Harbour inspectors, fish farms and salvage firms need to look at hulls, wharf walls and nets without sending a diver. We sell them a tethered underwater vehicle (an ROV). One person carries it to the water and flies it from a laptop. It must give a zooming picture ahead, views to both sides, light and a sonar image, and carry a small tool. It will bump into steel and concrete, and stand on wet decks.

This is a professional, middle-priced product: cost matters, but a lost vehicle costs the user more. The maker has a general workshop for metals and plastics, paint and electronics benches, and the usual outside suppliers of castings, mouldings, extrusions, printed parts, sheet work and coatings.

| Need | Target or limit |
|---|---|
| Volume | 50 a year |
| Depth | 300 m in the sea, IP68 |
| Size, tether fitting upright | 750 × 500 × 400 mm at most |
| Mass without tool | 25 kg at most |
| Tool | 10 kg in air, with its own flotation; M6 on a 50 mm grid |
| Lift by hand or by tether, tool fitted | 300 N |
| Speed ahead | 2 m/s |
| Work per charge | 6 h of inspection, lamps on |
| Control | all six directions, also with any one drive dead |
| Energy | on board, 14.4 V for existing chargers; each battery under 160 Wh for air travel; changed on the quay without opening the electronics |
| Sonar, supplied | 63 × 64 × 40 mm, four M4 on a 44 mm square |
| Tether, supplied | 7.5 mm jacket, 4.5 mm core, one signal pair |
| Water | fresh and salt, 0 to 30 °C; hovers level in both |

**Design reasoning**

**1. What the sea and the user's arm ask**

At 300 m the pressure is 1025 × 9.81 × 300 = 3.0 MPa. That load sizes every dry space. Vehicle and tool weigh about 30 kg in air, so handle and tether anchor must each carry 300 N. A bluff body with 0.086 m² of front and a drag coefficient near 1 needs about 176 N at 2 m/s.

**2. Eight thrusters in two sets of four**

Six thrusters, four level and two upright, would be cheaper, but they can't control pitch, and one dead upright drive makes every climb a roll. I use four upright thrusters near the corners for heave, roll and pitch, and four level ones at 45° for surge, sway and yaw. In either set any three still control its three motions. Four propellers of each hand let the torques cancel.

**3. Flooded motors, and the speed they can't reach**

A shaft seal against 3 MPa drags, wears and leaks. So water runs through the motor: coated windings, plastic bushes, a stainless bell, and no gearbox. The cable joint is potted in the motor base.

- A 540 rpm/V motor gives 60/(2π × 540) = 0.0177 N m per ampere: 0.25 N m at 14 A, 0.44 at 25 A.
- With vanes before the blades and nothing behind them I estimate 26 N of thrust at 14 A and 45 N at 25 A. The finger guards' bars put 10.6 cm² into a jet of 34 cm², whose pressure is 26/(2 × 0.0034) = 3.8 kPa. At a drag coefficient near 1 they take 4 N. That leaves 22 N and 38 N, to be tested.
- Four level thrusters give 4 × 22 × cos 45° = 62 N ahead, or about 1.2 m/s.
- For 2 m/s each would need 62 N, about 0.7 N m and 40 A. That is beyond the motor, and 160 A in all is beyond the batteries.

The model misses the target, because 2 m/s takes larger motors and, at 40 A a pack, at least five packs, as electronics and lamps draw another 4 A. But before release the buyer must choose: is 1.2 m/s enough against the currents, or is 2 m/s worth a bigger, heavier vehicle? The bush flange takes 45 N on 75 mm², 0.6 MPa. Astern thrust passes through a clip, the shaft and a collar.

Ten vanes alone would leave gaps up to 22 mm at the inlet and nothing at the outlet, so a finger would reach the blades. A ring across the vanes cuts the inlet's gaps to 8.2 mm. Two rings on six spokes, moulded into the duct's end, leave 4.9 mm. Taken as a wedge of 14° with a nose of 2 mm radius, a test finger's tip goes 19 mm into the first and 5.5 mm into the second. The blades lie 22 and 7 mm behind.

**4. One dry tube for electronics, two for energy**

Batteries inside the main hull would save two tubes, but every change would open the electronics. Each pack therefore has its own 58 mm tube and slides out at the bow. A pack holds 14.4 × 9 = 130 Wh.

The hull is 6061 tube, 130 × 5 mm and 420 long. Even as an endless tube it buckles only at 2E(t/D)³/(1−ν²) = about 9 MPa. The same tube in acrylic would buckle below 1 MPa. The thinnest wall, 3 mm under the groove for the jack plates, sees about 64 MPa. Two O-rings lie on each spigot and none in the shoulder, so the tube's end face, 1150 mm², takes the 40 kN at 35 MPa.

At the bow a turned acrylic cover holds a flat glass window, 60 × 8 mm. Resting on its seal's circle, the glass sees 1.2 × 3.0 × (26/8)² = 38 MPa, so it is toughened. A flat port suits a fixed zoom camera. Domes on both sides cover the side cameras.

**5. A frame strung on the hull's own tie rods**

A welded frame would need jigs and protection from corrosion. Instead four ring frames of 12 mm HDPE slide onto the four M6 rods that also hold the stern cap. HDPE floats and doesn't corrode, but it creeps. Aluminium bushes and spacers therefore carry the clamp from metal to metal. HDPE also shrinks: a 59 mm hole loses about 0.3 mm over 30 °C, so the battery tubes have 0.5 mm a side.

**6. A lifting path that leaves the fairing out**

The handle lies low and pulls up 22 mm, which opens 36 mm for the fingers. A 12 × 6 mm stainless bar in the grip bends over 120 mm. With the hand's 300 N spread over 80 mm it sees (150 × 60 − 150 × 20)/72 = 83 MPa. Handle and anchor sit on an 8 mm aluminium spine with eight M5 screws into cross dowels in the frames. The fairing carries only itself.

**7. Floating level in two waters**

Rigid PVC foam of 250 kg/m³ fills the room round the hull. About 5.5 litres of it lift 5.5 × 0.775 = 4.3 kg in the sea. From fresh to salt water 20 litres gain 0.5 kg of lift. Four stainless weights of 116 g take back 0.4 kg of it. They screw to the skids, with three places a side to set the pitch.

**8. One cap for the hull's cables**

Outside cables enter the stern cap, which has eighteen ports; only the lamps' leads end elsewhere, in sockets under the side cameras. Short plugs form an outer ring and long-stemmed ones stand above them, so fingers reach each. The cables from the bow run aft through holes in the frames, and a comb holds the thrusters' cables clear of the stern thrusters' water. Speed controllers sit on two aluminium bars screwed to this cap, which passes their heat to the sea. The tether's jacket ends in an eye round a thimble, and its core goes on slack, so the plug carries no pull.

**Making, at 50 a year**

- Guards and ducts: 400 of each, enough for simple polycarbonate moulds.
- Fairing: vacuum formed in 2.5 mm ABS over one tool, with 3° of draft, then routed.
- Hood, propellers, handle and comb: sintered PA12, as shapes this complex don't pay for moulds.
- Caps, tubes, bells and motor bases: turned, with milling where needed.
- Frames, skids, belly plate and foam: routed from sheet and slab.
- Spine, brackets and tray: laser cut.

Bought: stators and magnet rings, battery packs, speed controllers, cameras, computer, autopilot, modem, connectors, window, domes, seals and fasteners.

**Assembly and service**

1. Build and pot the thrusters; seal lamps and side cameras on the bench.
2. Fit rods and tube to the bow flange. Thread on spacers, frames and floats from astern, and clamp them with four nuts.
3. Slide in the stern cap with its tray, and draw it home with four more nuts.
4. Fit lamps, front cover, hood, side plates and belly plate.
5. Add thrusters, spine, stern floats and fairing; then batteries and weights.

To open the hull, unplug the cables, take them out of the comb, lift off the fairing, whose stern wall stands in the cap's way, and undo the cap's four nuts; two jack screws push the cap out. The frame stays clamped. A battery comes out once its lead is unplugged and its spring plunger pulled 6 mm.

**Check against the brief**

| Target | Verdict |
|---|---|
| 50 a year | processes suit it; not costed |
| 300 m, IP68 | to be tested under pressure, above all the acrylic cover |
| Size | met: about 665 × 430 × 331 mm, within 750 × 500 × 400 |
| 25 kg | met: 20 kg |
| 10 kg tool, M6 grid | met: about 2.5 MPa in the belly plate with the load in its middle, and 69 N on one of its screws with all the load on a corner thread, 0.9 MPa under its head; HDPE yields near 25 MPa |
| 300 N lift | not fully shown: the grip's bar is calculated, but anchor, spine and the dowels in the HDPE must still be, before a proof lift |
| 2 m/s | missed: about 1.2, and 1.4 in a burst; larger motors and more packs, or a lower target, are for the buyer to settle |
| 6 h, lamps on | missed: 259 Wh against 24 W of electronics and 30 W of lamps is 4.8 h before any thrust. Six hours take 324 Wh and the thrust's share, more than two packs under 160 Wh hold, so at least one more must go in before release, the number set once that share is measured; each adds mass to float, and 0.79 kg for the bare pack already takes vehicle and tool to 302 N, so handle and anchor must be proved at the new weight |
| One drive dead | to be tested; the layout allows it |
| Batteries | met: 14.4 V, 130 Wh each against 160, outside the hull |
| Sonar, tether | met: drawn for the sonar's 63 × 64 × 40 mm and four M4 on 44 mm, and the tether's 7.5 mm jacket, 4.5 mm core and one pair |
| Level in both waters | to be tested |
| Water of 0 to 30 °C | not shown: the electronics' temperature in the warmest water must be worked out |
| Bumps, wet decks | it stands on HDPE skids; blows on hood, domes and fairing must be worked out, then tested |

Weak spots still open:

- The packs feed four thrusters at rated current, never all eight, and four at that rate drain them in about 19 minutes.
- The centre of buoyancy is only about 9 mm above the centre of gravity by estimate, so the upright thrusters must steady the vehicle.
- The skids and battery latches reach a little into the upright thrusters' jets.
- The belly plate is 4 mm off the ground, so a tool that hangs lower needs its own skid.
- The raised grip has play and is made to be pulled, not pushed sideways.
- The propellers' round tails stand out of the outlet guards and turn in the open, so hands stay off the thrusters until the main switch is off. That rule isn't enough: before release the outlet guard must be closed over the tails, which isn't in the model yet.

Before release a test finger must be tried at both ends of a duct, and thrust must be measured with the guards on. The model doesn't yet have the added battery pack: it still shows two.

design.py (build123d, millimetres) builds the pieces and their assembly, and ends with product, the parts list, where each made piece names the folder of its shop programs. Its other words: bodies: what moves as one, the first standing still; joins: how the copies of a body hold; joints: a tree, each at 0 in the pose drawn; after: joints that move first; holds_by: the pair that keeps a setting, or hand, or load; stops: copies that meet at the end of a range; cables: drawn only; order: each copy with the way it comes from, and how far; show: about six seconds of the product at work; comes_out: pulls right out; yearly: how many are made in a year; spec: the ratings, loads, sizes and flows of such a product; drives: what moves each axis; tools: tool points with their payload; balances: it walks, flies, swims or balances. Part 1 of 4:

FILE: design.py
"""Eight-thruster tethered inspection ROV, rated to 300 m. x is to port, y aft, z up."""
import functools
import math

from build123d import *


# ---------------------------------------------------------------- main layout
AXIS_Z = 145  # the pressure hull's axis
WELL_X, WELL_Y, GUARD_Z = 136, 128, 202  # vertical thrusters, and the height of their rims
VECTOR_U, VECTOR_V, VECTOR_Z = 277, 83, 118  # vectored thrusters at 45 degrees: axis and rim, from the middle
STERN_INSET = 10  # the stern pair stands further inboard
LAMP_X, LAMP_Z = 90, 214
POD_Z = 162  # side cameras

# ---------------------------------------------------------------- fairing
SKIN = 2.5
DECK_Z, DECK_R = 244, 850  # crest and crown
FOOT_Z, SKIRT_Z, DRAFT = 112, 126, 3  # foot of the forming tool, lowest edge
LOBE_R, LOBE_SHOULDER, LOBE_KNEE = 75, 26, 218
BOW_TOE, STERN_TOE = 1.5, 6.5  # the wings' sides run inboard
WAIST_X, WAIST_SHOULDER, WAIST_KNEE, WAIST_BLEND = 150, 36, 202, 20
WING_U, WING_Z, WING_SLOPE, WING_BLEND, WING_TIP_R = 321, 175, 39, 80, 60
BOW_TIP_Z, STERN_TIP_Z = 136, 163
FRONT_Y, BROW_Z, BROW_SLOPE, BROW_R = 245, 225, 36, 1500
CREASE_V, CHEEK_V, FACET_SLOPE = 73, 97, 27
EDGE_R, CREASE_R, CHIN_R, RIM_R = 7, 8, 5, 5
MOUTH_APEX, MOUTH_TILT, MOUTH_ANGLE = (-18, 119), 9, 30  # a well is a cone that leans outboard
THROAT_R, WELL_FLOOR = 51, 195
RECESS_W, RECESS_L, RECESS_R, RECESS_Z = 82, 266, 30, 230
COWL_R, COWL_Y, COWL_BLEND, ARCH_R, CHIN_Z = 77, 273, 6, 69, 163
LIP_W, LIP_X, LIP_Z, LIP_BLEND, POD_ARCH_R = 46, 167, 200, 3, 31.5
LAMP_HOLE_R, LAMP_HOLE_Y = 21.5, 220
SLOTS, SLOT_PITCH, SLOT_W, SLOT_X = 8, 16, 3, (50, 106)
DECK_HOLE_X, DECK_HOLE_D, WELL_HOLE_Y, BOSS_FLOOR = 82, 6, 153, 4
HATCH_W, HATCH_Y, HATCH_R = 50, (141, 214), 10  # opening round the tether anchor
# arches that let the vectored thrusters' water out at the sides (y, z, corner radius) and in at the cheeks (x, z, corner radius)
TRIM_X = 172
BOW_ARCH = [(-68, FOOT_Z), (-84, 188, 28), (-128, 207, 40), (-170, 204, 60), (-266, BOW_TIP_Z, 14), (-290, BOW_TIP_Z)]
STERN_ARCH = [(48, FOOT_Z), (84, 140, 12), (91, 186, 28), (128, 206, 40), (170, 204, 60), (236, STERN_TIP_Z, 14), (290, STERN_TIP_Z)]
BOW_CHEEK = [(100, CHIN_Z, 10), (110, 177, 14), (141, 180, 24), (178, BOW_TIP_Z, 10), (230, BOW_TIP_Z)]
STERN_CHEEK = [(100, CHIN_Z, 10), (110, 177, 14), (141, 180, 24), (156, STERN_TIP_Z, 10), (230, STERN_TIP_Z)]

# ---------------------------------------------------------------- thruster: z along its axis, 0 at the guard's rim, pad toward +x
THRUSTER_D, BORE_R, DUCT_WALL = 96.5, 39.2, 2.4
GUARD_L, SPIGOT_L, DUCT_FLANGE, DUCT_END = 26, 2, 4, -58
HUB_R, CONE_H, VANES, VANE_T, VANE_Z, VANE_FALL = 21, 26, 10, 3, -13, 5
MOULD_DRAFT, RIM_PARTING = 1, -2.5
BOSS_R, BOSS_ANGLES = 44.8, (90, 210, 330)  # screws between duct and guard
BOSS_W, PILOT_D, PILOT_L, PILOT_DRAFT = 5.8, 2.55, 18, 0.5  # the guard's bosses and their pilots, for ST2.9 screws in polycarbonate
PAD_X, PAD_Z, PAD_PITCH, PAD_DEPTH = 50, -40, 19, 9.5
PAD_W, PAD_HEEL = 8, 15  # each lug runs on past its screw, so that thrust either way has a lever
MOTOR_SCREW_R, MOTOR_SCREW_Z = 13, -11.5
POCKET_R, POCKET_ANGLE = 3, 40  # each screw's pocket runs to a point toward the cone's tip
POCKET_LIP_Z = 3  # a pocket's lower lip ends in a land 0.8 wide
DUCT_ROOT_R, DUCT_SEAT_D = DUCT_WALL / 2, 5.7  # fillet under the duct's flange, and the flat seats that it leaves for the screws' heads
HUB_VENT = (7, 4)  # a window in the hub behind each pocket, open to the edge so that it draws from the mould
MOTOR_LEAD_D, LEAD_Z, LEAD_NIP = 6, -18.5, 0.2  # three cores of 1.5 mm2, nipped between guard and duct
POT_R, POT_HUB_R, POT_DEPTH, POT_BOSS_R, POT_CORNER = 15.5, 5.5, 9, 3, 2  # trough in the motor base where cable and windings are joined and potted
BOOT_D, BOOT_END = 9, 30  # the resin runs on round the jacket, which ends at the base's rim
CORE_D, SPLICE_D, SPLICE_L, TAIL_D, TAIL_HOLE_D = 2.3, 3, 6, 1.4, 3
BASE_R, BASE_Z, BASE_T, TUBE_END = 17, -14, 11, -49  # motor base with its bearing tube
STATOR_D, STATOR_BORE, STATOR_Z, STACK, COIL_R, COIL_END = 28, 12, -29, 14, 10.3, 2.5
MAGNET_D, BELL_R, BELL_Z, BELL_END, BELL_BOSS_R, SHAFT_END = 35, 19, -27, -54, 5, -60
SHAFT_D, SHAFT_SEAT_D, SHAFT_TOP, BUSH_D, BUSH_FLANGE, END_PLAY = 5, 4, -6, 7, 1, 0.1
COLLAR_D, COLLAR_L, SHAFT_TAIL = 10, 6, 2.5
COLLAR_GROOVE_R, COLLAR_GROOVE_W = 2, 3.4  # for the collar's screw
CLIP_GROOVE_R, CLIP_GROOVE_W, CLIP_T, CLIP_GAP = 1.6, 0.65, 0.6, 0.1  # for a DIN 6799 clip
PROP_PITCH, PROP_Z, PROP_TAIL, PROP_SCREW_R = 70, -43, -80, 10
BLADE = [(14, 24, 3), (24, 32, 2.6), (31, 32, 2), (36.5, 20, 1.6)]  # radius, chord, thickness
FINGER_BAR = 1.8  # width of the rings and spokes that keep fingers from the blades
INLET_RING_R, INLET_RING_H = 30.1, 6  # leaves gaps of 8.2, 22 before the blades
OUTLET_RINGS, OUTLET_RING_H, OUTLET_SPOKES = (26.5, 33.2), 4, 6  # leave gaps of 4.9, as the blades are only 7 away

# ---------------------------------------------------------------- pressure hull: z points out of each end, 0 at the tube's end
HULL_R, HULL_WALL, HULL_Y = 65, 5, 210
SEAL_BORE_R, SPIGOT, CAP_R, CAP_BORE_R = 61, 20, 86, 48  # 1 mm a side cleans up a drawn tube
FLANGE_T, CAP_T = 14, 12
SEAL_BORE, CORD, GROOVE_W, GROOVE_DEPTH, GROOVE_Z = 116, 3.53, 4.8, 2.8, (-6, -14)  # squeezed 20 %
THIN_CORD, THIN_GROOVE_W, THIN_GROOVE_DEPTH = 2, 2.5, 1.55
ROD_R, ROD_ANGLES, ROD_L, ROD_IN, SPACER_D, SPACER_WALL = 77, (45, 135, 225, 315), 465, 12, 10, 1.5  # tie rods, long enough to draw the cap home
JACK_PLATE_T, JACK_SCREW_L, KEEPER_R, KEEPER_W = 3, 45, 64, 4.5  # two screws draw the cap; their plates keep the tube back by a groove
ANODE_SIZE, ANODE_FLAT, STERN_ANODE = (40, 13, 10), 85, (0, -74)  # zinc, under the bow flange and on the stern cap
PORT_THREAD, POWER_THREAD, FITTING_THREAD_L, PORT_RELIEF = 10, 14, 12, 1  # M10 x 1.5, and M14 x 1.5 for the batteries; the spigot's wall is cut away round them
OUTER_PORT_R, OUTER_PORT_TOP, OUTER_PORT_STEP = 50, 67, 35  # the thrusters' short plugs stand 15 mm apart in an outer ring
INNER_PORT_R, BATTERY_PORT, DEPTH_PORT = 25.5, (21, -43), (0, 46)  # five on long stems stand 15 mm apart in an inner ring, and above the outer one
PENETRATOR_L, CONNECTOR_L, PLUG_D, LONG_STEM, KNOB_Z = 20, 32, 15, 22, (34, 50)
BATTERY_LEAD_D, BATTERY_CORE_D, POWER_BORE_D, SONAR_LEAD_D = 10.5, 4, 9, 6  # two cores of 4 mm2 in a jacket, and their way through the penetrator
COMB_SCREW, COMB_Z, COMB_T, COMB_FOOT, COMB_STRAP = (36, -63.5), -57, 6, 5, 6  # holds the cables between the stern thrusters' jets
COVER_R, COVER_BORE_R, COVER_T, COVER_FLAT, COVER_SCREW_R = 86, 48, 12, 80, 79
NOSE_R, SHOULDER_Z, SNOUT_R, SNOUT_Z = 64, 53, 48, 77
WINDOW_D, WINDOW_T, WINDOW_SEAL_R, APERTURE_R = 60, 8, 26, 23
SEAT_FILLET, SHOULDER_FILLET, COVER_CONE = 2, 2.5, (30, 54)  # the acrylic sees 9 MPa in tension at 30 bar
BEZEL_R, BEZEL_BORE_R, BEZEL_T, BEZEL_SCREW_R = 41, 25, 5, 35
HOOD_R, HOOD_LIP_R, HOOD_L, HOOD_WALL, HOOD_RIBS, HOOD_SCREW_R = 75.5, 60, 34, 3, 8, 53.5
HOOD_SKIRT, HOOD_SKIRT_TOP, HOOD_SKIRT_CORNER = 9, 13, 6

# ---------------------------------------------------------------- frame: outlines as x and z
FRAME_T, FRAME_TOP, FRAME_W, FRAME_FOOT = 12, 219, 108, 12
MAIN_Y, END_Y = 75, 184  # middles of the ring frames
LOOM_X, LOOM_Z, LOOM_D = 90, 102, 22  # way for the cables that run aft; a 15 mm plug passes beside the others
SONAR_WAY, SONAR_WAY_D = (0, 26), 16  # passes a 15 mm plug
FRAME_BUSH_D, FRAME_BUSH_FLANGE = 10, (16, 2)  # bushes carry the rods' clamp through the frames and set their pitch
HULL_LEAD_IN, FRAME_PLAY = 1.5, 0.25
DOWEL_D, DOWEL_DEPTH, DOWEL_BOLT = 10, 11, (6, 18)  # cross dowels take the spine's and the belly plate's screws; the screw's hole and its depth
SPINE_W, SPINE_T, SPINE_SCREW_X, SPINE_WINDOWS = 48, 8, 41, [(0, 96), (-142, 62)]  # middle and length
SIDE_SCREW_Z, BELLY_SCREW_X, BELLY_T, SIDE_WINDOW_Z = (21, 170), 38, 8, (72, 117)
SKID_Y, BELLY_SIZE = 103, (190, 316)
BRACKET_T, BRACKET_W, BRACKET_H, BRACKET_L, BRACKET_HOLES, BRACKET_CORNERS = 4, 42, 23, 57, (10, 16), (18, 3)
LAMP_BRACKET_T, LAMP_FOOT = 3, (7, 182)  # a lamp's bracket and its screws: to each side, and height
WEIGHT_D, WEIGHT_L, WEIGHT_Z, WEIGHT_Y = 40, 12, 23, 48  # one screw each on the skids: four for sea water, none for fresh; moved to the middle place, they set the pitch
FLOAT_TOP, FLOAT_GAP, END_FLOAT_W, FLOAT_PLAY, FLOAT_MOUTH_D, FORE_FLOAT_FOOT = 234, 5.5, 86, 0.5, 22, 72
STERN_FLOAT_T, STERN_FLOAT_HOLE_D, STERN_FLOAT_SCREWS = 40, 5, [(LAMP_X + LAMP_FOOT[0], LAMP_FOOT[1]), (122, LAMP_FOOT[1])]  # bears the stern cap and its plugs

# ---------------------------------------------------------------- batteries
BATTERY_X, BATTERY_Y, BATTERY_Z, BATTERY_R, BATTERY_BORE_R, BATTERY_L = 72, 8, 49, 29, 25, 320
PAD_GAP, PAD_FREE = 3, 4.5  # foam takes up the pack's length
PLUG_R, PLUG_L, PLUG_T, PLUG_HOLLOW, PLUG_CHAMFER = 26, 22, 8, (18, -6), 3  # the caps' spigots
PLUG_GROOVE_W, PLUG_GROOVES = 3.3, [(-4.5, 22.8), (-11.5, 24), (-17.5, 24)]  # middle and root: lock screws, two seals
LOCK_RELIEF = 6.5  # the seals pass clear of the lock screws' holes
OUTLET_Y, RELIEF_Y = -9, 12  # connector and relief valve in the rear cap
VENT_SLOT, PACK_NOTCH_R = (8, 1.5), 5  # gas from the cells passes the pack's boards by four notches, and reaches the valve by four slots across the spigot's end
TAB_SCREW, TAB_T, OUTLET_L = 15, 5, 36
BATTERY_PLAY = 0.5  # a side, in the frames: a drawn tube still slides when the plastic is cold
FUNNEL, FUNNEL_ANGLE = 3.75, 30  # lead-in of the frames' holes, in which the stop ring seats
STOP_R, STOP_PROUD, STOP_GROOVE_R, STOP_GROOVE_W = 33, 8, 28, 3.3  # the ring, how far it stands out of the frame, and the groove for its screws
STOP_PLAY = 0.3  # a side: it passes a drawn tube that is 0.35 over size and oval, and its three screws centre it
LATCH_D, LATCH_PIN_D, LATCH_TRAVEL, LATCH_PLAY = 12, 6, 6, 0.5  # index plunger M12 x 1.5, which drops in ahead of the ring

# ---------------------------------------------------------------- lamps and side cameras
LAMP_R, LAMP_NECK_R, LAMP_L, LAMP_HEAD, LENS_T, LENS_SCREW_R = 19, 15, 39, 14, 8, 16
LAMP_CAVITY, LAMP_SEAL_R, LAMP_SCREW, LAMP_LEAD = (10.5, 14), 12.75, (9, 3), (0, -7)
LEAD_D, LEAD_HOLE_D, GLAND_D, GLAND_THREAD, GLAND_L = 4.5, 5, 8, 7, 14  # each lead leaves by a penetrator M8
POD_R, POD_T, POD_FLAT, POD_SCREW_R, POD_CAMERA_SCREW, POD_WELL = 42, 14, 37, 37.5, 16.5, (12.5, 3)
POD_SEAL_R = 32  # under the dome's flange, so that its wall has a full seat, at 12 MPa
POD_PORT_X, LAMP_PLUG_D, LAMP_PLUG_L = 10, 11, 28  # the pod's own lead leaves by the after port, and its side's lamp plugs into the forward one
DOME_R, DOME_WALL, DOME_FLANGE_T, DOME_SKIRT = 30, 4, 5, 35

# ---------------------------------------------------------------- handle, tether anchor, tail fin
HANDLE_L, HANDLE_W, HANDLE_END_W, HANDLE_GAP = 228, 40, 30, 1
GRIP_L, GRIP_W, GRIP_Z, GRIP_ARCH, HANDLE_FLOOR = 208, 26, 16, 3.5, 3
END_CAP_W, END_CAP_Y, END_CAP_PROUD, END_CAP_SEAM = 13, (67, 107), 1.4, 0.4  # the grip's forked ends lie round two fixed caps
GRIP_RISE, GUIDE_Y, GUIDE_D, GUIDE_L, HANDLE_SCREW_Y = 22, 60, 6, 30, (76, 98)  # the grip pulls up on two shoulder screws, and opens to 36 mm
GUIDE_THREAD, GUIDE_HEAD, GUIDE_PLAY = 5, (10, 4.5), 0.4  # under 300 N a screw's foot swings 0.2 mm, so it is only pulled
GRIP_CORE, GRIP_CORE_Z, GRIP_CORE_PLAY = (12, 132, 6), 2.4, 0.2  # a steel bar in the grip takes the screws and the bending, 83 MPa at 300 N
KEEL_Z, KEEL_W = 1, (15, 21)  # the grip's belly under that bar: height, and width at its foot and at the arch
ANCHOR_Y, PIN_Z, LUG_T, LUG_W, LUG_L, LUG_FOOT, LUG_SCREW = 166, 23, 6, 16, 48, 5, (11, 19)
THIMBLE_R, THIMBLE_W, THIMBLE_H, TETHER_D, SEIZING_Z, SEIZING_L = 18, 12, 46, 7.5, 51, 30
FIN_SCREW, FIN_FOOT, FIN_FOOT_Z, FIN_L, FIN_ROOT_W, FIN_TIP_W = (18, 66), 8, (57, 75), 132, 25, 5  # on the stern cap

# ---------------------------------------------------------------- electronics
TRAY_W, TRAY_T, TRAY_Z, TRAY_SCREW_X, TONGUE_W, TONGUE_Y = 102, 2, 117, 38, 56, -264
TRAY_SLOTS = [(0, -2, 56, 14), (38, -110, 14, 22), (-38, -110, 14, 22), (0, 80, 70, 112)]  # three for cables, and a window under the power board: middle and size
RING_R, RING_T, RING_SHELF, RING_Y, LEAK_PROBE_R = 59.5, 6, 13, -186, 52.5
SINK_X, SINK_T, SINK_H, SINK_L, SINK_SCREW_Y = 44, 6, 52, 125, (15, 115)  # two bars lead the speed controllers' heat into the stern cap
SINK_FOOT, SINK_FOOT_SCREW = (13, 32, 6), (9.5, 12)  # height, width and thickness; its screws, from the bar's inner face and its middle
STANDOFF_L, PCB_T, XT60_PITCH = 8, 1.6, 7.2
POWER_BOARD = dict(y=80, size=(80, 140), holes=(68, 130))
COMPUTER = dict(y=-85, size=(56, 85), holes=(49, 58), shift=-10)  # Raspberry Pi hole pattern; its jacks face aft, with 50 mm for their plugs
MODEM = dict(y=-45, size=(44, 64), holes=(36, 56))  # these two hang under the tray
NETWORK = dict(y=-150, size=(56, 40), holes=(48, 32))
AUTOPILOT_Y, AUTOPILOT_SIZE = -156, (55, 38, 16)
SOCKETS = {"battery": (10.5, 46), "switch": (23, 65), "lamp": (35.5, -50), "tool": (-24.5, 65), "5 V": (-15, -63.5), "control": (0, -65.5), "12 V": (15, -65.5)}  # on the power board
ESC_Y, ESC_Z, ESC_SIZE, ESC_LEAD = (134, 114, 94, 74), 156, (26, 14, 5), (35, 3.6)
CAMERA_Y, CAMERA_SCREWS = -229, (32, 46)
SONAR_Y, SONAR_SIZE, SONAR_SCREWS = -125, (63, 64, 40), (44, 44)

sin = lambda a: math.sin(math.radians(a))
cos = lambda a: math.cos(math.radians(a))
tan = lambda a: math.tan(math.radians(a))
UP = (Align.CENTER, Align.CENTER, Align.MIN)
DOWN = (Align.CENTER, Align.CENTER, Align.MAX)

# ---------------------------------------------------------------- what follows from the sizes
PITCH = {2: 0.4, 2.5: 0.45, 3: 0.5, 4: 0.7, 5: 0.8, 6: 1, 8: 1.25, 10: 1.5, 12: 1.5, 14: 1.5}
BLIND = {2: 6, 3: 8, 4: 8, 5: 8, 8: 8}  # depths of blind threads
CLEAR = {2: 2.4, 2.5: 2.8, 3: 3.4, 4: 4.5, 5: 5.5, 6: 6.6}
WASHER = {2: (2.2, 5, 0.3), 3: (3.2, 7, 0.5), 4: (4.3, 9, 0.8), 5: (5.3, 10, 1), 6: (6.4, 12, 1.6), "large 4": (4.3, 12, 1), "large 6": (6.4, 18, 1.6)}  # bore, outside, thickness
TEE_NUT = {4: (5.5, 7, 15, 1), 6: (8, 7.5, 19, 1.5)}  # barrel and its length, flange and its thickness
BELL_FLOOR = TUBE_END - BUSH_FLANGE - END_PLAY
FRAME_FACE = END_Y + FRAME_T / 2
DECK_SEAT = FRAME_TOP + SPINE_T
COVER_Y = -HULL_Y - FLANGE_T
COLLAR_Z = BASE_Z + BUSH_FLANGE + END_PLAY + COLLAR_L / 2
PACK_L = BATTERY_L - 2 * PLUG_L - PAD_GAP
BRACKET_X = (VECTOR_U - VECTOR_V - PAD_Z) * cos(45)
BRACKET_REACH = (VECTOR_U + VECTOR_V + PAD_Z) * cos(45) - FRAME_FACE
BRACKET_Z = VECTOR_Z + PAD_X
CAP_BAY, END_BAY, MAIN_BAY = HULL_Y - FRAME_FACE, END_Y - MAIN_Y - FRAME_T, 2 * MAIN_Y - FRAME_T
MAIN_FLOAT_L, END_FLOAT_L = MAIN_BAY / 2 - FLOAT_PLAY, END_BAY - FLOAT_PLAY
FRAME_WASHER_T = WASHER["large 6"][2]
STOP_END = BATTERY_Y + MAIN_Y + FRAME_T / 2 + STOP_PROUD  # along a battery, from its middle
LATCH_Y = STOP_END - BATTERY_Y + LATCH_PLAY + LATCH_PIN_D / 2
SPIGOT_Y = HULL_Y - SPIGOT
BOARD_Z, HANGING_Z = TRAY_Z + STANDOFF_L, TRAY_Z + TRAY_T - STANDOFF_L
SEALS = {"Hull seal": (SEAL_BORE, CORD), "Window seal": (2 * WINDOW_SEAL_R - THIN_CORD, THIN_CORD),
         "Dome seal": (2 * POD_SEAL_R - THIN_CORD, THIN_CORD), "Battery seal": (47.29, 2.62), "Lamp seal": (24, 1.5)}  # bore and cord; the battery's is AS568-134


def polar(r, angle, centre=(0, 0)):
    return centre[0] + r * cos(angle), centre[1] + r * sin(angle)


def ring(r, angles, centre=(0, 0)):
    return [polar(r, a, centre) for a in angles]


def mirrored(points):
    return points + [(-p[0], *p[1:]) for p in points]


def corners(x, y, centre=(0, 0)):
    return [(centre[0] + a * x, centre[1] + b * y) for a, b in ((1, 1), (1, -1), (-1, -1), (-1, 1))]


def both_ways(points):
    """A symmetric outline from its right half."""
    return points + [(-p[0], *p[1:]) for p in points[::-1] if p[0]]


def outline(points):
    """A face through corners (x, y); a third number rounds a corner, or chamfers it if negative."""
    with BuildSketch(mode=Mode.PRIVATE) as s:
        plain = [p[:2] for p in points]
        area = sum(a[0] * b[1] - a[1] * b[0] for a, b in zip(plain, plain[1:] + plain[:1]))
        Polygon(*(plain if area > 0 else plain[::-1]), align=None)
        for x, y, size in (p for p in points if len(p) == 3):
            (fillet if size > 0 else chamfer)(s.vertices().sort_by_distance((x, y, 0))[0], abs(size))
    return s.sketch


def flipped(shape, plane):
    return mirror(shape, plane, mode=Mode.PRIVATE)


def turned(section):
    """A half section, as r and z, revolved about z."""
    return revolve(Plane.XZ * section, Axis.Z, mode=Mode.PRIVATE)


def groove(r0, r1, z0, z1):
    return turned(outline([(r0, z0), (r1, z0), (r1, z1), (r0, z1)]))


def drilled(points, z, d, depth, way=(0, 0, -1), core=None):
    """Holes from height z (or from points x, y, z). A blind thread has its core hole drilled on, with the drill's point."""
    r, c = d / 2, (core or d) / 2
    run_on = [(c, depth), (c, depth + 1.5 * (d - core) + 0.5), (0, depth + 1.5 * (d - core) + 0.5 + c / tan(59))] if core else [(0, depth)]
    hole = turned(outline([(0, 0), (r, 0), (r, depth), *run_on]))
    return [Plane((*p, z)[:3], z_dir=way).location * hole for p in points]


def pointed(points, z, d, depth, way=(0, 0, -1)):
    """Drilled blind holes, with the drill's point."""
    hole = turned(outline([(0, 0), (d / 2, 0), (d / 2, depth), (0, depth + d / 2 / tan(59))]))
    return [Plane((*p, z)[:3], z_dir=way).location * hole for p in points]


def lead_in(points, z, r, width, angle=45, way=(0, 0, -1)):
    """Chamfers at the mouths of holes of radius r."""
    cone = turned(outline([(0, 0), (r + width, 0), (r, width / tan(angle)), (0, width / tan(angle))]))
    return [Plane((*p, z), z_dir=way).location * cone for p in points]


def tapped(points, z, d, depth, way=(0, 0, -1)):
    return drilled(points, z, d, depth, way, core=d - PITCH[d])


def countersunk(points, z, d, depth, way=(0, 0, -1)):
    """Clearance holes for ISO 10642 screws."""
    head, r = 1.12 * d, CLEAR[d] / 2
    hole = turned(outline([(0, 0), (head, 0), (r, head - r), (r, depth), (0, depth)]))
    return [Plane((*p, z)[:3], z_dir=way).location * hole for p in points]


# ================================================================ fairing
def diagonal(v):
    """The upright plane square to the port bow thruster, v along its axis from the middle: x runs outboard, y up."""
    return Plane(origin=(-v * cos(45), -v * sin(45), 0), x_dir=(cos(45), -sin(45), 0), z_dir=(-cos(45), -sin(45), 0))


def flank(x, knee, shoulder, slope, w):
    """Half section of a wall that rises with draft to its knee and leans in over a round shoulder."""
    centre, r = (x - shoulder, knee), shoulder - w
    start, end = polar(r, DRAFT, centre), polar(r, slope, centre)
    top = (end[0] - (DECK_Z + 4 - end[1]) * tan(slope), DECK_Z + 4)
    with BuildSketch(mode=Mode.PRIVATE) as s:
        with BuildLine():
            Polyline(end, top, (0, top[1]), (0, FOOT_Z), (start[0] + (start[1] - FOOT_Z) * tan(DRAFT), FOOT_Z), start)
            RadiusArc(start, end, -r)
        make_face()
    return Plane.XZ * s.sketch


def over_wing(w):
    """What lies outside a wing, seen along its thruster: a slope that curls down at the tip."""
    centre, r = polar(-WING_TIP_R, 90 - WING_SLOPE, (WING_U, WING_Z)), WING_TIP_R - w
    start, end = polar(r, 90 - WING_SLOPE, centre), polar(r, 2 * DRAFT, centre)
    top = (start[0] - (DECK_Z + 30 - start[1]) / tan(WING_SLOPE), DECK_Z + 30)
    with BuildSketch(mode=Mode.PRIVATE) as s:
        with BuildLine():
            Polyline(start, top, (450, top[1]), (450, 100), (end[0] + (end[1] - 100) * tan(2 * DRAFT), 100), end)
            RadiusArc(end, start, -r)
        make_face()
    return s.sketch


def before_wall(point, way, w):
    """What lies in front of a drafted wall through that point."""
    normal = Vector(way).normalized() * cos(DRAFT) + Vector(0, 0, sin(DRAFT))
    return Plane(point, z_dir=normal).offset(-w) * Box(900, 900, 300, align=UP, mode=Mode.PRIVATE)


def creases(part, least, where=lambda at: True):
    """The edges of a quarter at which two faces meet at more than that angle, but for those on its foot and middle planes."""
    sides = {}
    for face in part.faces():
        for edge in face.edges():
            sides.setdefault(edge, []).append(face)
    inner = [(e, e @ 0.5, f) for e, f in sides.items() if len(f) == 2]
    return [e for e, at, (a, b) in inner if at.Z > FOOT_Z + 1 and at.X > 0.1 and at.Y < -0.1 and where(at) and a.normal_at(at).get_angle(b.normal_at(at)) > least]


@functools.cache
def deck_body(w):
    """The crowned deck with one drooping wing, w under the outer skin."""
    with BuildPart(mode=Mode.PRIVATE) as deck:
        with BuildSketch(Plane.XZ):
            with Locations((0, DECK_Z - DECK_R)):
                Circle(DECK_R - w)
            with Locations((-80, FOOT_Z)):
                Rectangle(310, 200, align=Align.MIN, mode=Mode.INTERSECT)
        extrude(amount=330)
        extrude(diagonal(0) * over_wing(w), 300, both=True, mode=Mode.SUBTRACT)
        fillet([e for e in deck.edges().filter_by(GeomType.ELLIPSE) if e.bounding_box().min.Z > 200], WING_BLEND - w)
    return deck.part


def quarter_body(w, toe):
    """One corner of the fairing as a solid, w under the outer skin; its side runs inboard by toe."""
    with BuildPart(mode=Mode.PRIVATE) as p:
        # lobe round the well, and the waist
        lobe = flank(LOBE_R, LOBE_KNEE, LOBE_SHOULDER, 50, w)
        with Locations(Location((WELL_X, -WELL_Y), -toe)):
            add(revolve(lobe, Axis.Z, 180, mode=Mode.PRIVATE) + extrude(lobe + flipped(lobe, Plane.YZ), 220, dir=(0, -1, 0), mode=Mode.PRIVATE))
        extrude(flank(WAIST_X, WAIST_KNEE, WAIST_SHOULDER, 58, w), 338, dir=(0, -1, 0))
        fillet(creases(p.part, 10, lambda at: at.X > 100 and -100 < at.Y < -40 and at.Z < DECK_Z + 3), WAIST_BLEND + w)
        add(deck_body(w), mode=Mode.INTERSECT)
        fillet(creases(p.part, 3, lambda at: at.Y > -329), EDGE_R - w)
        # brow, and the facet along the wing
        brow = Plane((0, -FRONT_Y, BROW_Z), x_dir=(1, 0, 0), z_dir=(0, -cos(BROW_SLOPE), -sin(BROW_SLOPE)))
        with BuildSketch(brow):
            with Locations((0, 20)):
                Rectangle(400, 120)
            with Locations((0, -BROW_R)):
                Circle(BROW_R - w, mode=Mode.SUBTRACT)
        extrude(amount=120, both=True, mode=Mode.SUBTRACT)
        loft([diagonal(CREASE_V + s) * over_wing(w / cos(FACET_SLOPE) + s * tan(FACET_SLOPE)) for s in (-30, 90)], ruled=True, mode=Mode.SUBTRACT)
        fillet(creases(p.part, 8, lambda at: at.Y > -232 or at.Y > -305 and -(at.X + at.Y) * cos(45) < CREASE_V + 6), CREASE_R - w)
        # front wall and cheek
        add(before_wall((0, -FRONT_Y, BROW_Z), (0, -1, 0), w) & before_wall(diagonal(CHEEK_V).origin + Vector(0, 0, 190), (-1, -1, 0), w), mode=Mode.SUBTRACT)
        fillet([e for e in creases(p.part, 25) if abs((e % 0.5).Z) < 0.999], CHIN_R - w)
        # flared well
        well = Plane((WELL_X + MOUTH_APEX[0], -WELL_Y, MOUTH_APEX[1]), x_dir=(0, -1, 0), z_dir=(sin(MOUTH_TILT), 0, cos(MOUTH_TILT))).offset(-w / sin(MOUTH_ANGLE))
        flare = well * Cone(0, 150 * tan(MOUTH_ANGLE), 150, align=UP, mode=Mode.PRIVATE)
        add(split(flare, Plane.XY.offset(WELL_FLOOR - w), mode=Mode.PRIVATE), mode=Mode.SUBTRACT)
        fillet(creases(p.part, 15, lambda at: at.Z > GUARD_Z and math.hypot(at.X - WELL_X, at.Y + WELL_Y) < LOBE_R), RIM_R - w)
        # recess for the handle
        grow = w * tan(22.5)
        with BuildSketch(Plane.XY.offset(RECESS_Z - w)):
            RectangleRounded(RECESS_W + 2 * grow, RECESS_L + 2 * grow, RECESS_R + grow)
        with BuildSketch(Plane.XY.offset(RECESS_Z - w + 20)):
            RectangleRounded(RECESS_W + 2 * grow + 40, RECESS_L + 2 * grow + 40, RECESS_R + grow + 20)
        loft(ruled=True, mode=Mode.SUBTRACT)
        in_recess = lambda at: at.X < 60 and at.Y > -160
        fillet(creases(p.part, 15, lambda at: in_recess(at) and at.Z > RECESS_Z + 1), RIM_R - w)
        fillet(creases(p.part, 15, in_recess), RIM_R + w)
    return p.part


def cowl_body(w):
    """The nose cowl over the camera port."""
    with BuildPart(mode=Mode.PRIVATE) as p:
        side = polar(COWL_R - w, DRAFT, (0, AXIS_Z))
        foot = side[0] + (side[1] - FOOT_Z) * tan(DRAFT)
        with BuildSketch(Plane.XZ.offset(FRONT_Y - 8)):
            with BuildLine():
                Polyline(side, (foot, FOOT_Z), (-foot, FOOT_Z), (-side[0], side[1]))
                ThreePointArc(side, (0, AXIS_Z + COWL_R - w), (-side[0], side[1]))
            make_face()
        extrude(amount=60)
        add(before_wall((0, -COWL_Y, AXIS_Z + COWL_R), (0, -1, 0), w), mode=Mode.SUBTRACT)
        fillet(p.faces().sort_by(Axis.Y)[0].edges().sort_by(Axis.Z)[1:], RIM_R - w)
    return p.part


def lip_body(w):
    """The ledge that shields a side camera's dome."""
    with BuildPart(mode=Mode.PRIVATE) as p:
        with BuildSketch(Plane.XY.offset(LIP_Z - w)):
            with Locations((LIP_X - 20, 0)):
                Rectangle(40 - 2 * w, LIP_W - 2 * w)
        with BuildSketch(Plane.XY.offset(FOOT_Z)):
            flare = 2 * (LIP_Z - w - FOOT_Z) * tan(DRAFT)
            with Locations((LIP_X - 20, 0)):
                Rectangle(40 - 2 * w + flare, LIP_W - 2 * w + flare)
        loft(ruled=True)
        fillet([e for e in p.edges() if e.center().Z > FOOT_Z + 1], RIM_R - w)
    return p.part


def half_body(w):
    """The port half of the fairing as a solid, w under the outer skin."""
    with BuildPart(mode=Mode.PRIVATE) as p:
        add([quarter_body(w, BOW_TOE), flipped(quarter_body(w, STERN_TOE), Plane.XZ), lip_body(w), split(cowl_body(w), Plane.YZ, mode=Mode.PRIVATE)])
        fillet(creases(p.part, 20, lambda at: at.X < COWL_R + 5 and at.Y < 5 - FRONT_Y), COWL_BLEND + w)
        fillet(creases(p.part, 20, lambda at: at.X > WAIST_X - 10 and at.Y > -LIP_W), LIP_BLEND + w)
    return p.part


def side_trim(arch):
    """What is routed from a side wall, as y and z."""
    return outline([*arch, (arch[-1][0], FOOT_Z)])


def pod_trim():
    with BuildSketch(mode=Mode.PRIVATE) as s:
        with Locations((0, POD_Z - 30)):
            SlotCenterToCenter(60, 2 * POD_ARCH_R, rotation=90)
    return s.sketch


def end_trim(cheek):
    """What is routed from the bow or the stern, as x and z."""
    with BuildSketch(mode=Mode.PRIVATE) as s:
        add(outline(both_ways([*cheek, (cheek[-1][0], FOOT_Z)])))
        with BuildSketch(mode=Mode.PRIVATE) as hull:
            with Locations((0, AXIS_Z)):
                Circle(ARCH_R)
            with Locations((0, AXIS_Z)):
                Rectangle(2 * ARCH_R, ARCH_R, align=(Align.CENTER, Align.MIN), mode=Mode.INTERSECT)
        add(hull.sketch)
    return s.sketch


def handle_plan(grow=0):
    x, end, y = HANDLE_W / 2 + grow, HANDLE_END_W / 2 + grow, HANDLE_L / 2 + grow
    return outline(both_ways([(end, -y, 4 + grow), (x, -60, 100), (x, 60, 100), (end, y, 4 + grow)]))


def deck_openings():
    """What is routed from above, but for the slots."""
    with BuildSketch(mode=Mode.PRIVATE) as s:
        with GridLocations(2 * WELL_X, 2 * WELL_Y, 2, 2):
            Circle(THROAT_R)
        add(handle_plan(HANDLE_GAP))
        with Locations((0, sum(HATCH_Y) / 2)):
            RectangleRounded(HATCH_W, HATCH_Y[1] - HATCH_Y[0], HATCH_R)
    return s.sketch


def make_fairing():
    ends = [extrude(Plane.XZ.offset(-way * (FRONT_Y - 10)) * end_trim(cheek), 90, dir=(0, way, 0)) for way, cheek in ((-1, BOW_CHEEK), (1, STERN_CHEEK))]
    wells = [Pos(WELL_X, y, WELL_FLOOR) * Cylinder(THROAT_R + 10, 30, align=UP) for y in (-WELL_Y, WELL_Y)]
    jets = [extrude(Plane.YZ.offset(TRIM_X) * side_trim(arch), 60, dir=(1, 0, 0)) - wells for arch in (BOW_ARCH, STERN_ARCH)]
    pod = extrude(Plane.YZ.offset(WAIST_X - 10) * pod_trim(), 40, dir=(1, 0, 0))
    with BuildPart() as p:
        add(half_body(0))
        add(half_body(SKIN), mode=Mode.SUBTRACT)
        split(bisect_by=Plane.XY.offset(SKIRT_Z))
        # wells' throats, openings for handle and anchor, vent slots, screw and air holes
        with BuildSketch(Plane.XY.offset(WELL_FLOOR - 10)):
            add(deck_openings())
            with GridLocations(sum(SLOT_X), SLOT_PITCH, 2, SLOTS):
                SlotCenterToCenter(SLOT_X[1] - SLOT_X[0], SLOT_W)
            with Locations([(DECK_HOLE_X, way * y) for y in (MAIN_Y, WELL_HOLE_Y) for way in (1, -1)]):
                Circle(DECK_HOLE_D / 2)
        extrude(amount=70, mode=Mode.SUBTRACT)
        # arches for the thrusters, the hull and the side camera
        add([*ends, pod], mode=Mode.SUBTRACT)
        add(jets, mode=Mode.SUBTRACT)
        # notch for the lamp
        with BuildSketch(Plane.XZ.offset(LAMP_HOLE_Y)):
            with Locations((LAMP_X, LAMP_Z)):
                Circle(LAMP_HOLE_R)
        extrude(amount=40, mode=Mode.SUBTRACT)
        mirror(about=Plane.YZ)
    return p.part


def make_fairing_boss():
    """Bonded under the deck; its screw is reached through the deck's hole."""
    with BuildPart() as p:
        Cylinder(6, DECK_Z - FRAME_TOP, align=UP)
        with Locations((-DECK_HOLE_X, 0, DECK_Z - DECK_R - FRAME_TOP)):
            Cylinder(DECK_R - SKIN, 20, rotation=(90, 0, 0), mode=Mode.INTERSECT)
        Hole(CLEAR[3] / 2)
        add(drilled([(0, 0)], BOSS_FLOOR, DECK_HOLE_D + 0.4, 30, (0, 0, 1)), mode=Mode.SUBTRACT)
    return p.part


def make_tail_fin():
    """Fends the tether off the plugs and the main switch; z = 0 on the hull's axis, y = 0 on the stern cap."""
    low, high = FIN_FOOT_Z
    with BuildPart() as p:
        with BuildSketch(Plane.YZ):
            add(outline([(0, low), (0, high), (FIN_FOOT, high), (20, 67, 10), (72, 67, 30), (FIN_L, 55, 2), (FIN_L, 30, 6), (70, 48, 60), (30, low, 60)]))
        extrude(amount=FIN_ROOT_W, both=True)
        with BuildSketch():
            add(outline(both_ways([(FIN_ROOT_W / 2, -1), (FIN_TIP_W / 2, FIN_L + 1)])))
        extrude(amount=CAP_R, mode=Mode.INTERSECT)
        chamfer([e for e in p.edges() if abs(e.center().X) > 1 and e.center().Y > FIN_FOOT / 2 - 1], 1.2)
        with BuildSketch(Plane.XZ):
            with Locations((0, FIN_SCREW[1])):
                RectangleRounded(2 * FIN_SCREW[0] + 14, high - low, 5)
        extrude(amount=-FIN_FOOT)
        add(drilled([(x, 0, FIN_SCREW[1]) for x in (FIN_SCREW[0], -FIN_SCREW[0])], 0, CLEAR[4], FIN_FOOT, (0, 1, 0)), mode=Mode.SUBTRACT)
    return p.part


# ================================================================ thruster
MOTOR_SCREWS, PROP_SCREWS, PROP_SEAT = ring(MOTOR_SCREW_R, (0, 120, 240)), ring(PROP_SCREW_R, (0, 180)), BELL_END - 4
PAD_HOLES = [(PAD_X, s * PAD_PITCH / 2, PAD_Z) for s in (1, -1)]
FLUSH_HOLES, FLUSH_D = ring(PROP_SCREW_R + 2, (60, 120, 240, 300)), 5  # through bell and hub: water and grit leave the motor by them
# the screws' bosses part the trough into three bays, and each phase is joined in its own: its core's way from the jacket's end to the winding's tail
CORE_WAYS = [[(-BASE_R, 0, LEAD_Z + 1.4), (-9, 0, LEAD_Z + 1.4)],
             *([(-BASE_R, s * 1.25, LEAD_Z - 0.75), (0, s * 9.5, LEAD_Z - 0.75), (*polar(COIL_R, s * 30), LEAD_Z - 0.75)] for s in (1, -1))]
TAIL_HOLES = [way[-1][:2] for way in CORE_WAYS]
bend_radius = lambda d: 3 * d + 0.3
lean = lambda height: height * tan(MOULD_DRAFT)


def tapered_slot(width, length):
    """A round end about the origin, whose flanks open with draft toward +y."""
    with BuildSketch(mode=Mode.PRIVATE) as s:
        r = width / 2
        end, mouth = polar(r, -MOULD_DRAFT), (r / cos(MOULD_DRAFT) + lean(length), length)
        with BuildLine():
            Polyline(end, mouth, (-mouth[0], length), (-end[0], end[1]))
            ThreePointArc(end, (0, -r), (-end[0], end[1]))
        make_face()
    return s.sketch


def screw_pockets():
    centre, apex = (MOTOR_SCREW_R, 0), MOTOR_SCREW_R - POCKET_R / sin(POCKET_ANGLE)
    with BuildSketch(mode=Mode.PRIVATE) as drop:
        with Locations(centre):
            Circle(POCKET_R)
        add(outline([(apex, 0, 0.5), polar(POCKET_R, 90 + POCKET_ANGLE, centre), centre, polar(POCKET_R, -90 - POCKET_ANGLE, centre)]))
    with BuildPart(mode=Mode.PRIVATE) as p:
        with BuildSketch(Plane.XY.offset(MOTOR_SCREW_Z)):
            with PolarLocations(0, len(MOTOR_SCREWS)):
                add(drop.sketch)
        extrude(amount=CONE_H - MOTOR_SCREW_Z, taper=-MOULD_DRAFT)
    return p.part


def finger_ring(r, z, height):
    """Stands on z, and narrows upward with draft to a round top."""
    w, top = FINGER_BAR / 2, FINGER_BAR / 2 - lean(height)
    return turned(outline([(r - w, z), (r + w, z), (r + top, z + height, 0.6), (r - top, z + height, 0.6)]))


def make_guard():
    rim, wall, foot, seat = THRUSTER_D / 2, BORE_R + DUCT_WALL, -GUARD_L - SPIGOT_L, BASE_R + 0.15
    with BuildPart(mode=Mode.PRIVATE) as hollow:  # takes the motor base, which bears on three posts
        add(turned(outline([(0, -GUARD_L), (seat + lean(GUARD_L + BASE_Z), -GUARD_L), (seat - lean(14), BASE_Z + 14, 22), (9.5, 11, 30), (0, CONE_H - 4)])))
        with BuildSketch(Plane.XY.offset(BASE_Z)):
            with PolarLocations(MOTOR_SCREW_R + 5, 3):
                SlotCenterToCenter(12.6, 9.6)
        extrude(amount=CONE_H - BASE_Z, taper=-MOULD_DRAFT, mode=Mode.SUBTRACT)
    with BuildPart() as p:
        # bell-mouthed ring with three screw bosses
        add(turned(outline([(0, 0), (rim, 0, 1), (rim, RIM_PARTING), (wall, -15, 20), (wall - lean(13), foot), (0, foot)])))
        with BuildSketch(Plane.XY.offset(-GUARD_L)):
            with PolarLocations(BOSS_R - 4, 3, BOSS_ANGLES[0]):
                SlotCenterToCenter(8, BOSS_W)
        extrude(amount=GUARD_L + RIM_PARTING, taper=-MOULD_DRAFT)
        with BuildSketch(Plane.XZ):
            with BuildLine():
                Polyline((BORE_R, VANE_Z), (BORE_R + lean(VANE_Z - foot), foot), (0, foot), (0, 0), (rim - 1.8, 0))
                RadiusArc((rim - 1.8, 0), (BORE_R, VANE_Z), -22)
            make_face()
        revolve(axis=Axis.Z, mode=Mode.SUBTRACT)
        with Locations([(*at, -GUARD_L) for at in ring(BOSS_R, BOSS_ANGLES)]):
            Cone(PILOT_D / 2, PILOT_D / 2 - PILOT_L * tan(PILOT_DRAFT), PILOT_L, align=UP, mode=Mode.SUBTRACT)
        # vanes with round backs, which fall toward the ring
        back = Plane((HUB_R - 5, 0, -2), x_dir=(0, -1, 0), z_dir=(cos(VANE_FALL), 0, -sin(VANE_FALL)))
        vane = extrude(back * tapered_slot(VANE_T, 14), 30, mode=Mode.PRIVATE) & turned(outline([(HUB_R - 4, 0), (rim - 1, 0), (BORE_R + 1.5, VANE_Z), (HUB_R - 2, VANE_Z)]))
        with PolarLocations(0, VANES, 180 / VANES):
            add(vane)
        add(finger_ring(INLET_RING_R, VANE_Z, INLET_RING_H))
        # hub with its pointed cone
        with BuildSketch(Plane.XZ):
            with BuildLine():
                Polyline((0.8, CONE_H - 0.3), (0, CONE_H), (0, -GUARD_L), (HUB_R - lean(GUARD_L + VANE_Z), -GUARD_L), (HUB_R, VANE_Z))
                TangentArc((HUB_R, VANE_Z), (0.8, CONE_H - 0.3), tangent=(-sin(6), cos(6)))
            make_face()
        revolve(axis=Axis.Z)
        add(hollow.part, mode=Mode.SUBTRACT)
        # pockets for the motor's screws, each with a blunt lip, and a window behind each
        add([screw_pockets(), *drilled(MOTOR_SCREWS, MOTOR_SCREW_Z, CLEAR[3], MOTOR_SCREW_Z - BASE_Z)], mode=Mode.SUBTRACT)
        lip = Plane.YZ.offset(MOTOR_SCREW_R) * Pos(0, POCKET_LIP_Z + POCKET_R) * tapered_slot(2 * POCKET_R, 2 * POCKET_R)
        with PolarLocations(0, len(MOTOR_SCREWS)):
            add(extrude(lip, HUB_R - MOTOR_SCREW_R, dir=X, mode=Mode.PRIVATE), mode=Mode.SUBTRACT)
        with BuildSketch(Plane.YZ.offset(BASE_R - 2), mode=Mode.PRIVATE) as window:
            add(outline(both_ways([(HUB_VENT[0] / 2 + lean(HUB_VENT[1]), -GUARD_L), (HUB_VENT[0] / 2, HUB_VENT[1] - GUARD_L, 1)])))
        with PolarLocations(0, len(MOTOR_SCREWS)):
            add(extrude(window.sketch, HUB_R - BASE_R + 3, mode=Mode.PRIVATE), mode=Mode.SUBTRACT)
        # notches for the cable in the ring, and for its boot in the hub
        notch = Plane((0, 0, LEAD_Z), x_dir=(0, 1, 0), z_dir=(-1, 0, 0))
        extrude(notch * tapered_slot(MOTOR_LEAD_D + 0.2, 12), rim, mode=Mode.SUBTRACT)
        extrude(notch * tapered_slot(BOOT_D + 0.4, 12), BOOT_END, mode=Mode.SUBTRACT)
    return p.part


def make_duct():
    rim, flange, seat = THRUSTER_D / 2, -GUARD_L - DUCT_FLANGE, -GUARD_L - SPIGOT_L - 0.1
    taper, exit_r = lean(flange - DUCT_END), BORE_R - 0.2
    with BuildPart() as p:
        add(turned(outline([(0, -GUARD_L), (rim, -GUARD_L), (rim - lean(DUCT_FLANGE), flange), (exit_r + DUCT_WALL + taper, flange, DUCT_ROOT_R), (exit_r + DUCT_WALL, DUCT_END, 1), (0, DUCT_END)])))
        with BuildSketch(Plane.XY.offset(flange)):
            with PolarLocations(BOSS_R, len(BOSS_ANGLES), BOSS_ANGLES[0]):
                Circle(DUCT_SEAT_D / 2)
        extrude(amount=-2 * DUCT_ROOT_R, taper=-MOULD_DRAFT, mode=Mode.SUBTRACT)
        # two lugs for the inserts, cored from both ends
        for _, y, z in PAD_HOLES:
            lug = outline(both_ways([(PAD_W / 2 - lean(PAD_HEEL), -PAD_HEEL, 1), (PAD_W / 2 + lean(-GUARD_L - z), -GUARD_L - z)]))
            extrude(Plane((PAD_X, y, z), x_dir=(0, 1, 0), z_dir=(1, 0, 0)) * lug, BORE_R - 4 - PAD_X)
            for way, length in ((1, -GUARD_L - z), (-1, PAD_HEEL)):
                with BuildSketch(Plane((PAD_X - 4.6, y, z + way * 4.2), x_dir=(1, 0, 0), z_dir=(0, 0, way))):
                    RectangleRounded(5, 3.4, 1)
                extrude(amount=length, taper=-MOULD_DRAFT, mode=Mode.SUBTRACT)
        spigot = BORE_R + DUCT_WALL
        add(turned(outline([(0, -GUARD_L), (spigot + 0.15, -GUARD_L), (spigot, seat), (exit_r + taper, seat), (exit_r, DUCT_END), (0, DUCT_END)])), mode=Mode.SUBTRACT)
        # finger guard at the outlet: rings on spokes, open in the middle for the propeller's tail
        height = OUTLET_RING_H - 1
        bar = outline(both_ways([(FINGER_BAR / 2, 0), (FINGER_BAR / 2 - lean(height), height)]))
        spoke = extrude(Plane((OUTLET_RINGS[0], 0, DUCT_END), x_dir=(0, 1, 0), z_dir=(1, 0, 0)) * bar, exit_r + 1 - OUTLET_RINGS[0], mode=Mode.PRIVATE)
        with PolarLocations(0, OUTLET_SPOKES):
            add(spoke)
        add([finger_ring(r, DUCT_END, OUTLET_RING_H) for r in OUTLET_RINGS])
        # a tongue shuts the guard's notch under the cable
        with BuildSketch(Plane.XY.offset(seat)):
            with Locations((-BORE_R - DUCT_WALL / 2 - 0.1, 0)):
                Rectangle(1.8, MOTOR_LEAD_D - 0.2)
        extrude(amount=LEAD_Z - MOTOR_LEAD_D / 2 + 0.1 + LEAD_NIP - seat, taper=MOULD_DRAFT)
        add(drilled(ring(BOSS_R, BOSS_ANGLES), -GUARD_L, 3.1, DUCT_FLANGE) + drilled(PAD_HOLES, 0, 4, PAD_DEPTH, (-1, 0, 0)), mode=Mode.SUBTRACT)
    return p.part

def make_right_propeller():
    with BuildPart() as p:
        with BuildSketch(Plane.XZ):
            with BuildLine():
                Polyline((2, PROP_TAIL), (0, PROP_TAIL), (0, BELL_Z - 1), (HUB_R, BELL_Z - 1), (HUB_R, BELL_END))
                TangentArc((HUB_R, BELL_END), (2, PROP_TAIL), tangent=(0, -1))
            make_face()
        revolve(axis=Axis.Z)
        with BuildPart(mode=Mode.PRIVATE) as blade:
            for r, chord, thickness in BLADE:
                with BuildSketch(Plane.YZ.offset(r)):
                    with Locations((0, PROP_Z)):
                        SlotOverall(chord, thickness, rotation=math.degrees(math.atan(PROP_PITCH / (math.tau * max(r, HUB_R - 2)))))
            loft()
        with PolarLocations(0, 3, 30):
            add(blade.part)
        # it fits over the rotor bell, and two screws drive it
        fit, boss = BELL_R + 0.2, BELL_BOSS_R + 0.3
        add(turned(outline([(0, BELL_Z), (fit + 1.5, BELL_Z + 1), (fit, BELL_Z - 1.5), (fit, BELL_END), (boss, BELL_END), (boss, SHAFT_END - SHAFT_TAIL - 1), (0, SHAFT_END - SHAFT_TAIL - 1)])), mode=Mode.SUBTRACT)
        add(drilled(PROP_SCREWS, PROP_SEAT, 6.2, 30) + drilled(PROP_SCREWS, BELL_END, CLEAR[3], 5) + drilled(FLUSH_HOLES, BELL_END, FLUSH_D, 30), mode=Mode.SUBTRACT)
    return p.part


def make_left_propeller():
    with BuildPart() as p:
        add(flipped(make_right_propeller(), Plane.XZ))
    return p.part


def motor_base_section():
    bore, tube, disc = BUSH_D / 2, STATOR_BORE / 2 - 0.02, BASE_Z - BASE_T
    return outline([(bore, BASE_Z, -0.3), (BASE_R, BASE_Z, -0.5), (BASE_R, disc, -0.3), (7, disc, 0.5), (7, STATOR_Z), (tube, STATOR_Z), (tube, TUBE_END, -0.3), (bore, TUBE_END, -0.3)])


def trough_outline():
    """Its outer wall, round the screws' bosses."""
    with BuildSketch(mode=Mode.PRIVATE) as s:
        Circle(POT_R - POT_CORNER)
        with Locations(MOTOR_SCREWS):
            Circle(POT_BOSS_R + POT_CORNER, mode=Mode.SUBTRACT)
        offset(amount=POT_CORNER)
    return s.sketch


def potting_trough():
    """With the cable's slot through the rim, and the tails' holes through the floor."""
    with BuildPart(mode=Mode.PRIVATE) as p:
        with BuildSketch(Plane.XY.offset(BASE_Z)):
            add(trough_outline())
            with Locations((-BASE_R, 0)):
                Rectangle(BOOT_D, BOOT_D)
            Circle(POT_HUB_R, mode=Mode.SUBTRACT)
        extrude(amount=-POT_DEPTH)
        add(drilled(TAIL_HOLES, BASE_Z, TAIL_HOLE_D, BASE_T))
    return p.part


def make_motor_base():
    with BuildPart() as p:
        add(turned(motor_base_section()))
        add([potting_trough(), *drilled(MOTOR_SCREWS, BASE_Z, 3, BASE_T)], mode=Mode.SUBTRACT)
    return p.part


def joined_core(way):
    """A core, its sleeved splice, and the winding's tail that rises to it."""
    end, along = Vector(way[-1]), (Vector(way[-1]) - Vector(way[-2])).normalized()
    with BuildPart(mode=Mode.PRIVATE) as p:
        with BuildLine() as path:
            FilletPolyline(way, radius=bend_radius(CORE_D)) if len(way) > 2 else Line(way)
        with BuildSketch(Plane(way[0], z_dir=Vector(way[1]) - Vector(way[0]))):
            Circle(CORE_D / 2)
        sweep(path=path.line)
        add(drilled([end + along], 0, SPLICE_D, SPLICE_L, -along) + drilled([end], 0, TAIL_D, BASE_T))
    return p.part


def make_potting():
    """Cast under vacuum, with a mould for the boot: it covers the three splices, and seals and anchors the jacket over two diameters."""
    inlet = [(-BOOT_END, 0, LEAD_Z)]
    with BuildPart() as p:
        add(potting_trough())
        add(turned(motor_base_section()), mode=Mode.INTERSECT)
        add(drilled(inlet, 0, BOOT_D - 0.2, BOOT_END - POT_R, (1, 0, 0)))
        add(drilled(inlet, 0, MOTOR_LEAD_D, BOOT_END - BASE_R + 0.3, (1, 0, 0)) + [joined_core(way) for way in CORE_WAYS], mode=Mode.SUBTRACT)
    return p.part


def bell_section():
    bore, floor, shoulder = SHAFT_SEAT_D / 2, BELL_FLOOR, STATOR_Z - STACK - 1
    return outline([(bore, floor), (MAGNET_D / 2 - 1, floor, 0.5), (MAGNET_D / 2 - 1, shoulder), (MAGNET_D / 2, shoulder), (MAGNET_D / 2, BELL_Z, -0.3), (BELL_R, BELL_Z, -0.3),
                    (BELL_R, BELL_END, -0.5), (BELL_BOSS_R, BELL_END), (BELL_BOSS_R, SHAFT_END, -0.5), (bore, SHAFT_END, -0.3)])


def make_rotor_bell():
    with BuildPart() as p:
        add(turned(bell_section()))
        add(drilled(PROP_SCREWS, BELL_END, 3, 5, (0, 0, 1)) + drilled(FLUSH_HOLES, BELL_END, FLUSH_D, 5, (0, 0, 1)), mode=Mode.SUBTRACT)
    return p.part


SHAFT_RUN_D, SHAFT_PRESS_D = SHAFT_D - 0.04, SHAFT_SEAT_D + 0.03
CLIP_Z = SHAFT_END - CLIP_GAP - CLIP_GROOVE_W / 2
SHAFT_GROOVES = [(COLLAR_Z, COLLAR_GROOVE_W, COLLAR_GROOVE_R), (CLIP_Z, CLIP_GROOVE_W, CLIP_GROOVE_R)]  # middle, width, root


def make_shaft():
    """Pressed into the bell up to its shoulder. Thrust astern goes through the clip, the shaft and the collar's screw, both of which sit in grooves."""
    run, press = SHAFT_RUN_D / 2, SHAFT_PRESS_D / 2
    with BuildPart() as p:
        add(turned(outline([(0, SHAFT_TOP), (run, SHAFT_TOP, -0.4), (run, BELL_FLOOR), (press, BELL_FLOOR), (press, SHAFT_END - SHAFT_TAIL, -0.4), (0, SHAFT_END - SHAFT_TAIL)])))
        add([groove(root, SHAFT_D, z - w / 2, z + w / 2) for z, w, root in SHAFT_GROOVES], mode=Mode.SUBTRACT)
    return p.part


def make_stator():
    with BuildPart() as p:
        with BuildSketch(Plane.XY.offset(STATOR_Z)):
            Circle(STATOR_D / 2)
            Circle(STATOR_D / 2 - 1.2, mode=Mode.SUBTRACT)
            with PolarLocations(STATOR_D / 2, 9):
                Rectangle(4, 1.6, mode=Mode.SUBTRACT)
            Circle(STATOR_BORE / 2 + 2)
            Circle(STATOR_BORE / 2, mode=Mode.SUBTRACT)
        extrude(amount=-STACK)
        with Locations((0, 0, STATOR_Z - STACK / 2)), PolarLocations(COIL_R, 9, 20):
            Box(5.4, 5, STACK + 2 * COIL_END)
    return p.part


def make_magnet_ring():
    with BuildPart() as p:
        with BuildSketch(Plane.XY.offset(STATOR_Z + 1)):
            Circle(MAGNET_D / 2 - 0.02)
            Circle(MAGNET_D / 2 - 1, mode=Mode.SUBTRACT)
            with PolarLocations(STATOR_D / 2 + 1.6, 12):
                Rectangle(2.1, 6)
        extrude(amount=-STACK - 2)
    return p.part


def make_bush():
    r = BUSH_D / 2
    with BuildPart() as p:
        add(turned(outline([(SHAFT_D / 2, BUSH_FLANGE, -0.3), (5.5, BUSH_FLANGE), (5.5, 0), (r, 0), (r, -4, -0.3), (SHAFT_D / 2, -4)])))
    return p.part


def make_collar():
    with BuildPart() as p:
        Cylinder(COLLAR_D / 2, COLLAR_L)
        Hole(SHAFT_D / 2)
        add(drilled([(0, 0)], 0, 3, COLLAR_D, (1, 0, 0)), mode=Mode.SUBTRACT)
    return p.part


BRACKET_PAD = corners(PAD_PITCH / 2 * cos(45), PAD_PITCH / 2 * cos(45), (0, -BRACKET_REACH))  # either diagonal takes a thruster


def make_thruster_bracket():
    """Hangs a vectored thruster from an end frame."""
    t, x = BRACKET_T, BRACKET_W / 2
    with BuildPart() as p:
        with BuildSketch(Plane.YZ):
            add(outline([(-BRACKET_L, 0), (0, 0, 2 * t), (0, BRACKET_H), (-t, BRACKET_H), (-t, t, t), (-BRACKET_L, t)]))
        extrude(amount=x, both=True)
        fillet(p.edges().filter_by(Axis.Z).group_by(Axis.Y)[0], BRACKET_CORNERS[0])
        fillet(p.edges().filter_by(Axis.Y).group_by(Axis.Z)[-1], BRACKET_CORNERS[1])
        add(drilled(BRACKET_PAD, t, CLEAR[3], t), mode=Mode.SUBTRACT)
        add(drilled([(s * BRACKET_HOLES[0], 0, BRACKET_HOLES[1]) for s in (1, -1)], 0, CLEAR[4], t, (0, -1, 0)), mode=Mode.SUBTRACT)
    return p.part


# ================================================================ pressure hull
def tube_section(outside, bore, seat, seat_l, length, relief=0):
    """A tube about z = 0 with a sealing bore and an 18 degree lead-in at each end, behind a relief if it has one."""
    z = length / 2
    end = [(bore, z - seat_l - 1), (seat, z - seat_l), (seat, z - relief - 2.5), *[(seat + 0.8, z - relief)] * (relief > 0), (seat + 0.8, z), (outside, z, -0.3)]
    return outline(end + [(p[0], -p[1], *p[2:]) for p in end[::-1]])


def hull_tube_section():
    return tube_section(HULL_R, HULL_R - HULL_WALL, SEAL_BORE_R, SPIGOT + 2, 2 * HULL_Y)


KEEPER_Z = FRAME_FACE - 0.5 + KEEPER_W / 2


def make_hull_tube():
    """Its ends are alike."""
    with BuildPart() as p:
        add(turned(hull_tube_section()))
        add([groove(KEEPER_R, HULL_R, z - KEEPER_W / 2, z + KEEPER_W / 2) for z in (KEEPER_Z, -KEEPER_Z)], mode=Mode.SUBTRACT)
    return p.part


def cap_section(t, floor):
    """Flange t thick with a spigot, bored right through or up to the flange."""
    spigot = SEAL_BORE_R - 0.05
    inside = [(0, 0), (0, t)] if floor else [(CAP_BORE_R, t, -0.5)]
    return outline([(CAP_R, t, -1), (CAP_R, 0, -0.5), (spigot, 0), (spigot, -SPIGOT, -0.8), (CAP_BORE_R, -SPIGOT, -0.5), *[(CAP_BORE_R, 0, 1)] * floor, *inside])
